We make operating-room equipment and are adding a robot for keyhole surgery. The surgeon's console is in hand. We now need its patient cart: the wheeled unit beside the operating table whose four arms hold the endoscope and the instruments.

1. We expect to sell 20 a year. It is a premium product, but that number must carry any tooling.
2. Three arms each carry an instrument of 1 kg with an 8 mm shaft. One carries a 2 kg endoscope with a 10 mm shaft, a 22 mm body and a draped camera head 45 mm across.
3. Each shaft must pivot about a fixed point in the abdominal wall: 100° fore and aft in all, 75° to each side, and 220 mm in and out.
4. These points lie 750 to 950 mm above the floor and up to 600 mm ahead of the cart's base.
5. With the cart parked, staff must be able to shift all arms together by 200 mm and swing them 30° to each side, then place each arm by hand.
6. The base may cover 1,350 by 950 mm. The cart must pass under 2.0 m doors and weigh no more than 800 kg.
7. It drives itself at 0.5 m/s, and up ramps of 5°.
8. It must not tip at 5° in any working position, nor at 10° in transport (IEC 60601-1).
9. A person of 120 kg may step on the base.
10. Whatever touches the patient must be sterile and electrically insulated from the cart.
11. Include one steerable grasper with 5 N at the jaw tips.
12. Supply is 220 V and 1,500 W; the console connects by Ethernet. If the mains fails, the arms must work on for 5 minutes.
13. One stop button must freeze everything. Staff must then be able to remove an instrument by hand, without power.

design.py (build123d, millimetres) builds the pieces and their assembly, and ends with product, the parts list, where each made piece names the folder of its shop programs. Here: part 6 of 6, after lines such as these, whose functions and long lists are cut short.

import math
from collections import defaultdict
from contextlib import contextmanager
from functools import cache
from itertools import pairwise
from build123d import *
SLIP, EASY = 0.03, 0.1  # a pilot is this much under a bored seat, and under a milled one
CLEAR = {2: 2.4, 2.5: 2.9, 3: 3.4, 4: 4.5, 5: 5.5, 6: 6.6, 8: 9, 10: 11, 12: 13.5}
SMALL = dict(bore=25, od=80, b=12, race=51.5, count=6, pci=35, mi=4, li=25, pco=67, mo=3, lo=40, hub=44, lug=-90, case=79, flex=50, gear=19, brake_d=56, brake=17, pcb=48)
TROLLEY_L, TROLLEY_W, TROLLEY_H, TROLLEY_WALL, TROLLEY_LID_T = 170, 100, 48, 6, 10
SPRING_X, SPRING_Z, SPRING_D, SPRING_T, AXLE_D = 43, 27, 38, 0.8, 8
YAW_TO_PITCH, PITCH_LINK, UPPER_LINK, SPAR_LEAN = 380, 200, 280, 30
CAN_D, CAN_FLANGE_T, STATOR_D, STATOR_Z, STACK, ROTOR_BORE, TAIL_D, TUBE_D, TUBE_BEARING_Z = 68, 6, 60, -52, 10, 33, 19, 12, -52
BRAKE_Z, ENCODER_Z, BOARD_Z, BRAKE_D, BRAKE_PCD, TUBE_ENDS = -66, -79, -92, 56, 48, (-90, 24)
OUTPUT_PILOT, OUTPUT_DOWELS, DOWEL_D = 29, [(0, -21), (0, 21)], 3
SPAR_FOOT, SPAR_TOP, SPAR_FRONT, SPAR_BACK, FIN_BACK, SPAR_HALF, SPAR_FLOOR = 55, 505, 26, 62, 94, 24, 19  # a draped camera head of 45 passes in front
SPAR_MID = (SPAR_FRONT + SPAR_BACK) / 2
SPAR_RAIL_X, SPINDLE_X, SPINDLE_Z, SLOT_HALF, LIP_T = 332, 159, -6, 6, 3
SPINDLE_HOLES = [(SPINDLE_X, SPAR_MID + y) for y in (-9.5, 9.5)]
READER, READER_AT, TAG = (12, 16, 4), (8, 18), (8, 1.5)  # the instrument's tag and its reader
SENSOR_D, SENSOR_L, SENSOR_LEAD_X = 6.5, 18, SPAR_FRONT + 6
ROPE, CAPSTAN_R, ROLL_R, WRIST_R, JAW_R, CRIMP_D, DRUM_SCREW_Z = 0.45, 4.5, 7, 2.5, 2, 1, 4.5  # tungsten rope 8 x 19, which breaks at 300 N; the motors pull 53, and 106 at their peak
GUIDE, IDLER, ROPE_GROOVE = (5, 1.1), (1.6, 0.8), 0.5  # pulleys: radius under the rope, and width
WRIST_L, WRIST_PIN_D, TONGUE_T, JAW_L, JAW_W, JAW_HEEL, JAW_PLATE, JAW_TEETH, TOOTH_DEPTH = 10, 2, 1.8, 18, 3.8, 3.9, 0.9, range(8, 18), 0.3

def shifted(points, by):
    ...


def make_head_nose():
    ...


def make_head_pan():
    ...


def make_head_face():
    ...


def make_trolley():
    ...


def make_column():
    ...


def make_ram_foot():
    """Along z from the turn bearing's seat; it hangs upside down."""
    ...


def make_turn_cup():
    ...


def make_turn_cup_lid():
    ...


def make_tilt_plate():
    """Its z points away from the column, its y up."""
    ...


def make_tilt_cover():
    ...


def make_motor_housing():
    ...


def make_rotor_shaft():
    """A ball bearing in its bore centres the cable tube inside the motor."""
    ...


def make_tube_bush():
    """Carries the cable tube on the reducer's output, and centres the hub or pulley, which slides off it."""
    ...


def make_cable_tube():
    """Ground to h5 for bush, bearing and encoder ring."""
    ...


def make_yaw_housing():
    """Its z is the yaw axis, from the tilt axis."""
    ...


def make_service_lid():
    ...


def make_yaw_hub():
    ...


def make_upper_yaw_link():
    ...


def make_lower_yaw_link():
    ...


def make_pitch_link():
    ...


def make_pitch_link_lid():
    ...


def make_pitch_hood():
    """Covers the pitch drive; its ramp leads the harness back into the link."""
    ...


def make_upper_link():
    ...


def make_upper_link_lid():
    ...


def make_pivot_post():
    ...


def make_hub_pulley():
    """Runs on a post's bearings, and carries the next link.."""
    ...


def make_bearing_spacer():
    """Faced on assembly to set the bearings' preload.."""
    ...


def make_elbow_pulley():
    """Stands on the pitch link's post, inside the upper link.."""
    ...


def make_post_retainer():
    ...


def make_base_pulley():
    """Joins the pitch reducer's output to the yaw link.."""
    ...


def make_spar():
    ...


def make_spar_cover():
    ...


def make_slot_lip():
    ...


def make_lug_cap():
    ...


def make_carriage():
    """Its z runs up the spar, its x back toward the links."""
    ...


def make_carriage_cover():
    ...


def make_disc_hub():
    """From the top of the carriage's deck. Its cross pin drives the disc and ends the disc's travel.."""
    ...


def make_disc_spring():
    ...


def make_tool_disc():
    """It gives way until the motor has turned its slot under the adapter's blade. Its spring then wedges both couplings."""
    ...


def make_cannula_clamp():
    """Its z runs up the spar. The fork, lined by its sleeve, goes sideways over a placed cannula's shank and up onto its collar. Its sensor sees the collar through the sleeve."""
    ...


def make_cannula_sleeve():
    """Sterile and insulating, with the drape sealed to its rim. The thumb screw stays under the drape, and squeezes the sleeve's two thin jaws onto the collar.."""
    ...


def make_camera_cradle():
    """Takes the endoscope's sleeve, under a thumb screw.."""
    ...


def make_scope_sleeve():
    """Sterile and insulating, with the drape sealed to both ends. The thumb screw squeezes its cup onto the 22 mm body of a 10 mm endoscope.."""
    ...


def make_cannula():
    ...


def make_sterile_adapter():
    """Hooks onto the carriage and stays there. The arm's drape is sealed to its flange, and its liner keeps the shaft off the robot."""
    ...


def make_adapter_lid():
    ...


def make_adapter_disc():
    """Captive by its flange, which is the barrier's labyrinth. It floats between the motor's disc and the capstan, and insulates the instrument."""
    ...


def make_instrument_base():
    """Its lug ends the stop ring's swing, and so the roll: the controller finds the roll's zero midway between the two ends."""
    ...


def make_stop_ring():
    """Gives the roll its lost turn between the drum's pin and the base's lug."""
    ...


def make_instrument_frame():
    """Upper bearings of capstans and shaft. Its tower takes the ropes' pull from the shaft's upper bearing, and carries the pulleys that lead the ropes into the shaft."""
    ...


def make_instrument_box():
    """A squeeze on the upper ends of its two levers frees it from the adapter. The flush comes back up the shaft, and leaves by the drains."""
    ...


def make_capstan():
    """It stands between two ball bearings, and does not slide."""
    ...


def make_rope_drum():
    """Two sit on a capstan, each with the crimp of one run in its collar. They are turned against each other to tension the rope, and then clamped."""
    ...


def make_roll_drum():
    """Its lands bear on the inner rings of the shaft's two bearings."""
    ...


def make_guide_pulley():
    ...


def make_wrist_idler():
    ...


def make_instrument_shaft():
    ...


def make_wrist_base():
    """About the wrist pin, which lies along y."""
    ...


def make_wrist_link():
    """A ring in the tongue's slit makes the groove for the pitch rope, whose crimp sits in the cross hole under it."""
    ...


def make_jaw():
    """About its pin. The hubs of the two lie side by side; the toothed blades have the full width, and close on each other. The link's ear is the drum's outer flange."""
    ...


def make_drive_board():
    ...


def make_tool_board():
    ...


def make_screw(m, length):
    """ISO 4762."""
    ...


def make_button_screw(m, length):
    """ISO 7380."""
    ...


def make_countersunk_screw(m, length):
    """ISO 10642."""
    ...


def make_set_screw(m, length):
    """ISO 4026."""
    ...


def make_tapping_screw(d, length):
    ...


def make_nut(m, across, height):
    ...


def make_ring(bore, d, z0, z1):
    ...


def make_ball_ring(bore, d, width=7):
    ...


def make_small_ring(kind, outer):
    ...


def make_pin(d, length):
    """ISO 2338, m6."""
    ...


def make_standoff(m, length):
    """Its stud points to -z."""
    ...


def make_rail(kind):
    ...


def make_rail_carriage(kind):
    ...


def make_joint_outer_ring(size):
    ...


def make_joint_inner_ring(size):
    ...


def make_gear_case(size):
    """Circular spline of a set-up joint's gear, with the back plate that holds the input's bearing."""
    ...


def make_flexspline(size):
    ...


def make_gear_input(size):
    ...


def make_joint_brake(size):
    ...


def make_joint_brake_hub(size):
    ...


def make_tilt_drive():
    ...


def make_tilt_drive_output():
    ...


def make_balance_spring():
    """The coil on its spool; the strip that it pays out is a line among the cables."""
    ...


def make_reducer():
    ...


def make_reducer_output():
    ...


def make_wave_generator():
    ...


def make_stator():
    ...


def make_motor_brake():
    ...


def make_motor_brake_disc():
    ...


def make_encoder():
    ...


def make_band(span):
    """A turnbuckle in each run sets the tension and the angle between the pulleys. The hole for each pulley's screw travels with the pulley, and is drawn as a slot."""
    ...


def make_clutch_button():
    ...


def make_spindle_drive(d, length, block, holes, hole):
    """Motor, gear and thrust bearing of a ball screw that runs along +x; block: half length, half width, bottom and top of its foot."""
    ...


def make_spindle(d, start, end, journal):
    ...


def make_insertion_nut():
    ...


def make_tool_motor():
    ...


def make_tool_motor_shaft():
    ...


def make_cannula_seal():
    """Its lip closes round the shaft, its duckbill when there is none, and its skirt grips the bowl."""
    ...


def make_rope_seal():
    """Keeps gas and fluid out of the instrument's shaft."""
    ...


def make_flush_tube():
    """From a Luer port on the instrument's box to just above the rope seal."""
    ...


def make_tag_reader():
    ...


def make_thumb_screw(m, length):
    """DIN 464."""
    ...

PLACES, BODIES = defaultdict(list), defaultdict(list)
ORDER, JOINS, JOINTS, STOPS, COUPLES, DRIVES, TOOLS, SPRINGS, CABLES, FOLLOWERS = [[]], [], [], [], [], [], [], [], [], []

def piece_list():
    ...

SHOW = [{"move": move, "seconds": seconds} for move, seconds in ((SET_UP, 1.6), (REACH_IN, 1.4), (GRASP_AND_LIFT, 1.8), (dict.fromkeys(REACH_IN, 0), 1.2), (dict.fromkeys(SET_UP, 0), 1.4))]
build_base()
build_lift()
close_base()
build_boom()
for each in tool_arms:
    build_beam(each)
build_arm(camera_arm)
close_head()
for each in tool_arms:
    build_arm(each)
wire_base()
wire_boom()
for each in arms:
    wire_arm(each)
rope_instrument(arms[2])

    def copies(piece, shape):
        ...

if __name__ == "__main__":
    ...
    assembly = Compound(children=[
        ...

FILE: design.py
        *copies("Column", make_column()),  # Column
        *copies("Trolley", make_trolley()),  # Trolley
        *copies("Balance spring", make_balance_spring()),  # Balance spring
        *copies("Spring axle", make_pin(AXLE_D, TROLLEY_W)),  # Spring axle
        *copies("Ram foot", make_ram_foot()),  # Ram foot
        *copies("Turn cup", make_turn_cup()),  # Turn cup
        *copies("Small bearing outer ring", make_joint_outer_ring(SMALL)),  # Small bearing outer ring
        *copies("Small bearing inner ring", make_joint_inner_ring(SMALL)),  # Small bearing inner ring
        *copies("Small gear case", make_gear_case(SMALL)),  # Small gear case
        *copies("Small flexspline", make_flexspline(SMALL)),  # Small flexspline
        *copies("Small gear input", make_gear_input(SMALL)),  # Small gear input
        *copies("Small brake", make_joint_brake(SMALL)),  # Small brake
        *copies("Small brake hub", make_joint_brake_hub(SMALL)),  # Small brake hub
        *copies("Turn cup lid", make_turn_cup_lid()),  # Turn cup lid
        *copies("Tilt plate", make_tilt_plate()),  # Tilt plate
        *copies("Yaw housing", make_yaw_housing()),  # Yaw housing
        *copies("Service lid", make_service_lid()),  # Service lid
        *copies("Tilt drive", make_tilt_drive()),  # Tilt drive
        *copies("Tilt drive output", make_tilt_drive_output()),  # Tilt drive output
        *copies("Tilt cover", make_tilt_cover()),  # Tilt cover
        *copies("Tilt button", make_clutch_button()),  # Tilt button
        *copies("Reducer", make_reducer()),  # Reducer
        *copies("Reducer output", make_reducer_output()),  # Reducer output
        *copies("Wave generator", make_wave_generator()),  # Wave generator
        *copies("Rotor shaft", make_rotor_shaft()),  # Rotor shaft
        *copies("Rotor", make_ring(ROTOR_BORE, 41.8, STATOR_Z, STATOR_Z + STACK)),  # Rotor
        *copies("Motor housing", make_motor_housing()),  # Motor housing
        *copies("Stator", make_stator()),  # Stator
        *copies("Motor brake", make_motor_brake()),  # Motor brake
        *copies("Motor brake disc", make_motor_brake_disc()),  # Motor brake disc
        *copies("Encoder", make_encoder()),  # Encoder
        *copies("Rotor encoder ring", make_ring(TAIL_D, 36, ENCODER_Z - 3.5, ENCODER_Z - 0.5)),  # Rotor encoder ring
        *copies("Output encoder ring", make_ring(TUBE_D + SLIP, 36, ENCODER_Z - 9, ENCODER_Z - 5)),  # Output encoder ring
        *copies("Drive board", make_drive_board()),  # Drive board
        *copies("Yaw hub", make_yaw_hub()),  # Yaw hub
        *copies("Tube bush", make_tube_bush()),  # Tube bush
        *copies("Cable tube", make_cable_tube()),  # Cable tube
        *copies("Upper yaw link", make_upper_yaw_link()),  # Upper yaw link
        *copies("Lower yaw link", make_lower_yaw_link()),  # Lower yaw link
        *copies("Pitch link", make_pitch_link()),  # Pitch link
        *copies("Pivot post", make_pivot_post()),  # Pivot post
        *copies("Pulley dowel", make_pin(DOWEL_D, 12)),  # Pulley dowel
        *copies("Hub pulley", make_hub_pulley()),  # Hub pulley
        *copies("Pivot bearing outer ring", make_ball_ring(23.9, 32)),  # Pivot bearing outer ring
        *copies("Pivot bearing inner ring", make_ball_ring(20, 23.8)),  # Pivot bearing inner ring
        *copies("Bearing spacer", make_bearing_spacer()),  # Bearing spacer
        *copies("Pitch band", make_band(PITCH_LINK)),  # Pitch band
        *copies("Base pulley", make_base_pulley()),  # Base pulley
        *copies("Pitch link lid", make_pitch_link_lid()),  # Pitch link lid
        *copies("Pitch hood", make_pitch_hood()),  # Pitch hood
        *copies("Upper link", make_upper_link()),  # Upper link
        *copies("Clutch button", make_clutch_button()),  # Clutch button
        *copies("Upper band", make_band(UPPER_LINK)),  # Upper band
        *copies("Elbow pulley", make_elbow_pulley()),  # Elbow pulley
        *copies("Post retainer", make_post_retainer()),  # Post retainer
        *copies("Upper link lid", make_upper_link_lid()),  # Upper link lid
        *copies("Spar", make_spar()),  # Spar
        *copies("Spar rail", make_rail("Spar")),  # Spar rail
        *copies("Spar rail carriage", make_rail_carriage("Spar")),  # Spar rail carriage
        *copies("Carriage", make_carriage()),  # Carriage
        *copies("Carriage cover", make_carriage_cover()),  # Carriage cover
        *copies("Camera cradle", make_camera_cradle()),  # Camera cradle
        *copies("Thumb screw", make_thumb_screw(4, 6)),  # Thumb screw
        *copies("Insertion drive", make_spindle_drive(22, 74, (9, 13.5, -11, SPAR_FLOOR - SPINDLE_Z), shifted(SPINDLE_HOLES, (-SPINDLE_X, -SPAR_MID)), CLEAR[3])),  # Insertion drive
        *copies("Insertion screw", make_spindle(8, 9.5, 305, 5.5)),  # Insertion screw
        *copies("Insertion nut", make_insertion_nut()),  # Insertion nut
        *copies("Tool board", make_tool_board()),  # Tool board
        *copies("Slot lip", make_slot_lip()),  # Slot lip
        *copies("Spar cover", make_spar_cover()),  # Spar cover
        *copies("Cannula clamp", make_cannula_clamp()),  # Cannula clamp
        *copies("Lug cap", make_lug_cap()),  # Lug cap
        *copies("End screw", make_button_screw(4, 6)),  # End screw
        *copies("Head nose", make_head_nose()),  # Head nose
        *copies("Head face", make_head_face()),  # Head face
        *copies("Head pan", make_head_pan()),  # Head pan
        *copies("Tool motor", make_tool_motor()),  # Tool motor
        *copies("Tool motor shaft", make_tool_motor_shaft()),  # Tool motor shaft
        *copies("Tool disc", make_tool_disc()),  # Tool disc
        *copies("Disc hub", make_disc_hub()),  # Disc hub
        *copies("Disc spring", make_disc_spring()),  # Disc spring
        *copies("Disc pin", make_pin(WRIST_PIN_D, 14)),  # Disc pin
        *copies("Tag reader", make_tag_reader()),  # Tag reader
        *copies("Scope sleeve", make_scope_sleeve()),  # Scope sleeve
        *copies("Cannula sensor", make_ring(0, SENSOR_D, 0, SENSOR_L)),  # Cannula sensor
        *copies("Cannula sleeve", make_cannula_sleeve()),  # Cannula sleeve
        *copies("Cannula", make_cannula()),  # Cannula
        *copies("Cannula seal", make_cannula_seal()),  # Cannula seal
        *copies("Sterile adapter", make_sterile_adapter()),  # Sterile adapter
        *copies("Adapter disc", make_adapter_disc()),  # Adapter disc
        *copies("Adapter lid", make_adapter_lid()),  # Adapter lid
        *copies("Instrument base", make_instrument_base()),  # Instrument base
        *copies("Instrument shaft", make_instrument_shaft()),  # Instrument shaft
        *copies("Roll drum", make_roll_drum()),  # Roll drum
        *copies("Wrist base", make_wrist_base()),  # Wrist base
        *copies("Wrist link", make_wrist_link()),  # Wrist link
        *copies("Wrist ring", make_ring(WRIST_PIN_D + 0.05, 2 * WRIST_R, -ROPE_GROOVE / 2, ROPE_GROOVE / 2)),  # Wrist ring
        *copies("Wrist idler", make_wrist_idler()),  # Wrist idler
        *copies("Idler spacer", make_ring(WRIST_PIN_D + 0.05, 3, -TONGUE_T / 2, TONGUE_T / 2)),  # Idler spacer
        *copies("Rope seal", make_rope_seal()),  # Rope seal
        *copies("Wrist pin", make_pin(WRIST_PIN_D, 8)),  # Wrist pin
        *copies("Jaw", make_jaw()),  # Jaw
        *copies("Jaw pin", make_pin(WRIST_PIN_D, 6)),  # Jaw pin
        *copies("Capstan", make_capstan()),  # Capstan
        *copies("Rope drum", make_rope_drum()),  # Rope drum
        *copies("Stop ring", make_stop_ring()),  # Stop ring
        *copies("Roll pin", make_pin(WRIST_PIN_D, 6)),  # Roll pin
        *copies("Flush tube", make_flush_tube()),  # Flush tube
        *copies("Instrument tag", make_ring(0, TAG[0], 0, TAG[1])),  # Instrument tag
        *copies("Thin bearing outer ring", make_small_ring("Thin", outer=True)),  # Thin bearing outer ring
        *copies("Thin bearing inner ring", make_small_ring("Thin", outer=False)),  # Thin bearing inner ring
        *copies("Roll bearing outer ring", make_small_ring("Roll", outer=True)),  # Roll bearing outer ring
        *copies("Roll bearing inner ring", make_small_ring("Roll", outer=False)),  # Roll bearing inner ring
        *copies("Tip bearing outer ring", make_small_ring("Tip", outer=True)),  # Tip bearing outer ring
        *copies("Tip bearing inner ring", make_small_ring("Tip", outer=False)),  # Tip bearing inner ring
        *copies("Instrument frame", make_instrument_frame()),  # Instrument frame
        *copies("Guide pulley", make_guide_pulley()),  # Guide pulley
        *copies("Instrument box", make_instrument_box()),  # Instrument box
        *copies("Rope guide", make_pin(WRIST_PIN_D, 10)),  # Rope guide
        *copies("Button screw M3x8", make_button_screw(3, 8)),  # Button screw M3x8
        *copies("Button screw M3x12", make_button_screw(3, 12)),  # Button screw M3x12
        *copies("Button screw M3x25", make_button_screw(3, 25)),  # Button screw M3x25
        *copies("Button screw M4x5", make_button_screw(4, 5)),  # Button screw M4x5
        *copies("Button screw M4x8", make_button_screw(4, 8)),  # Button screw M4x8
        *copies("Button screw M4x12", make_button_screw(4, 12)),  # Button screw M4x12
        *copies("Button screw M5x10", make_button_screw(5, 10)),  # Button screw M5x10
        *copies("Button screw M5x12", make_button_screw(5, 12)),  # Button screw M5x12
        *copies("Countersunk screw M3x8", make_countersunk_screw(3, 8)),  # Countersunk screw M3x8
        *copies("Countersunk screw M3x10", make_countersunk_screw(3, 10)),  # Countersunk screw M3x10
        *copies("Nut M4", make_nut(4, 7, 3.2)),  # Nut M4
        *copies("Nut M5", make_nut(5, 8, 4.7)),  # Nut M5
        *copies("Screw M2x10", make_screw(2, 10)),  # Screw M2x10
        *copies("Screw M3x8", make_screw(3, 8)),  # Screw M3x8
        *copies("Screw M3x10", make_screw(3, 10)),  # Screw M3x10
        *copies("Screw M3x20", make_screw(3, 20)),  # Screw M3x20
        *copies("Screw M3x25", make_screw(3, 25)),  # Screw M3x25
        *copies("Screw M3x30", make_screw(3, 30)),  # Screw M3x30
        *copies("Screw M3x35", make_screw(3, 35)),  # Screw M3x35
        *copies("Screw M3x40", make_screw(3, 40)),  # Screw M3x40
        *copies("Screw M3x50", make_screw(3, 50)),  # Screw M3x50
        *copies("Screw M4x12", make_screw(4, 12)),  # Screw M4x12
        *copies("Screw M4x25", make_screw(4, 25)),  # Screw M4x25
        *copies("Screw M4x35", make_screw(4, 35)),  # Screw M4x35
        *copies("Screw M4x40", make_screw(4, 40)),  # Screw M4x40
        *copies("Screw M4x45", make_screw(4, 45)),  # Screw M4x45
        *copies("Screw M4x50", make_screw(4, 50)),  # Screw M4x50
        *copies("Screw M5x10", make_screw(5, 10)),  # Screw M5x10
        *copies("Screw M5x12", make_screw(5, 12)),  # Screw M5x12
        *copies("Screw M5x16", make_screw(5, 16)),  # Screw M5x16
        *copies("Screw M5x20", make_screw(5, 20)),  # Screw M5x20
        *copies("Screw M5x25", make_screw(5, 25)),  # Screw M5x25
        *copies("Screw M6x8", make_screw(6, 8)),  # Screw M6x8
        *copies("Screw M6x16", make_screw(6, 16)),  # Screw M6x16
        *copies("Screw M6x20", make_screw(6, 20)),  # Screw M6x20
        *copies("Screw M6x22", make_screw(6, 22)),  # Screw M6x22
        *copies("Screw M6x25", make_screw(6, 25)),  # Screw M6x25
        *copies("Screw M6x35", make_screw(6, 35)),  # Screw M6x35
        *copies("Screw M6x40", make_screw(6, 40)),  # Screw M6x40
        *copies("Screw M6x50", make_screw(6, 50)),  # Screw M6x50
        *copies("Screw M8x8", make_screw(8, 8)),  # Screw M8x8
        *copies("Screw M8x16", make_screw(8, 16)),  # Screw M8x16
        *copies("Screw M8x20", make_screw(8, 20)),  # Screw M8x20
        *copies("Screw M8x25", make_screw(8, 25)),  # Screw M8x25
        *copies("Screw M8x30", make_screw(8, 30)),  # Screw M8x30
        *copies("Screw M8x70", make_screw(8, 70)),  # Screw M8x70
        *copies("Screw M8x100", make_screw(8, 100)),  # Screw M8x100
        *copies("Screw M10x100", make_screw(10, 100)),  # Screw M10x100
        *copies("Screw M12x40", make_screw(12, 40)),  # Screw M12x40
        *copies("Screw M12x100", make_screw(12, 100)),  # Screw M12x100
        *copies("Screw M12x300", make_screw(12, 300)),  # Screw M12x300
        *copies("Set screw M2.5x4", make_set_screw(2.5, 4)),  # Set screw M2.5x4
        *copies("Set screw M2.5x6", make_set_screw(2.5, 6)),  # Set screw M2.5x6
        *copies("Standoff M3x10", make_standoff(3, 10)),  # Standoff M3x10
        *copies("Standoff M5x30", make_standoff(5, 30)),  # Standoff M5x30
        *copies("Standoff M5x50", make_standoff(5, 50)),  # Standoff M5x50
        *copies("Standoff M5x75", make_standoff(5, 75)),  # Standoff M5x75
        *copies("Standoff M5x125", make_standoff(5, 125)),  # Standoff M5x125
        *copies("Tapping screw 2.9x13", make_tapping_screw(2.9, 13)),  # Tapping screw 2.9x13
        *copies("Tapping screw 3.5x13", make_tapping_screw(3.5, 13)),  # Tapping screw 3.5x13
    ])

    product = {
        "name": "Laparoscopic surgical robot patient cart",
        "yearly": 20,
        "pieces": piece_list(),
        "bodies": dict(BODIES),
        "joins": JOINS,
        "joints": JOINTS,
        "stops": STOPS,
        "couples": COUPLES,
        "followers": FOLLOWERS,
        "drives": DRIVES,
        "tools": TOOLS,
        "springs": SPRINGS,
        # Rails
        #   220 V 7 A    mains inlet (switch, two fuses) > isolating transformer > both supplies and the charger; earth on a stud of its own
        #   36 V 28 A    36 V supply, and the 30 V battery for peaks and mains failure > two contactors in series > distribution block: 30 A arms, 20 A mast and boom, 10 A each wheel
        #                The four arms take 21.5 A at rated torque. Wheels, lift, boom and tilt run only while the arms are braked, and one at a time
        #                A chopper on the drives' side of the contactors clamps the rail at 40 V: 128 J from a stop of the cart, 63 W from the sinking mast
        #   24 V 21 A    24 V supply > safety board: 10 A fuse, and a converter on the battery > fuses for computer, controls and set-up brakes
        #                The power switch enables both; the converter also stops under 26.7 V, so the battery is never run flat
        #   earth        chassis > a core of trunk and arm cable > a lug at each drive > a screw in each spar. Sleeves, adapter and its discs keep the patient floating
        #   3.3 V 0.6 A  a converter on each board > controller, CAN and encoders
        # Loads
        #   stop button                  each of its two contacts feeds one contactor; 4 mm cable up the tower
        #   contactors, 0.1 A            one held by an output of the safety board, the other by its watchdog; their mirror contacts are read back
        #   keypad                       24 V and CAN from the safety board; 4 mm cable up the tower
        #   drive wheels, 11 A           servo units with their own drives and brakes; 5 mm cables (36 V, CAN) from the distribution block
        #   parking feet, 0.6 A          four units with their own drives and load switches, behind both contactors; 4 mm cables (36 V, CAN, enable) from the distribution block
        #   cannula sensors              2 mm lead to the tool board. With no cannula it puts 24 V on the arm's CLEAR core, which enables that arm's tilt
        #                                All four CLEAR cores, stop button and watchdog hold the safety board's relay that enables wheels, feet, lift, boom and head
        #   lift, boom swing and reach   servo units with their own drives, brakes and encoders; 6 mm axis cable (36 V, CAN) up the mast
        #   head turn                    the same, on a 6 mm cable from the bus splitter
        #   slewing brakes, 0.8 A        second brake output of the gear motor beside each
        #   each arm, 5.4 A, 9.2 A peak  12 mm trunk > splitter, 7.5 A > 6.5 mm arm cable: 0.5 mm2 twice each for 36 V and its return and once for earth,
        #                                0.25 mm2 for CAN, CLEAR and the three of the brakes. It drops 0.9 V at 5.4 A
        #   set-up encoders and scales   steady 36 V and CAN; a 2.5 mm bus cable to each, from a 1 A fuse in the arm cable's splice
        #   set-up brakes, 1.3 A an arm  24 V > clutch button > coils > a switch on the safety board, which is read back and frees two arms at most
        #                                After a stop or fault a relay bridges these switches, so that the button alone frees its arm
        #   tilt, 3 A                    servo unit with its own drive, brake and encoder; 4 mm cable from a 4 A fuse in the turn cup's splice; the clutch button feeds its rocker
        #   yaw and pitch, 3.8 A         motor, brake and dual encoder on the drive board behind them; the arm cable goes from board to board, on 6.5 A contacts
        #   clutch button, 1.3 A         two 1.1 mm leads from the pitch board's outlet
        #   tool board, 1.6 A            3 mm cable from a 2 A fuse at the same outlet, through both posts
        #   insertion, 0.8 A             servo unit with its own drive, brake and encoder; bus cable from the tool board
        #   tool motors, 0.2 A           four bridges, current and encoder inputs on the tool board, and one output for their four brakes, 0.2 A in all; rolling flat cable, 19 ways at 0.5 mm, to the carriage
        #   tag readers                  the same flat cable; the tag tells that an instrument is there, its kind and its uses
        #   surgeon's console            Ethernet socket > computer, which reaches every board by CAN
        "cables": CABLES,
        "order": ORDER[0],
        "show": SHOW,
        "spec": {"grams": 713000, "volts": 220, "watts": 1500},
    }
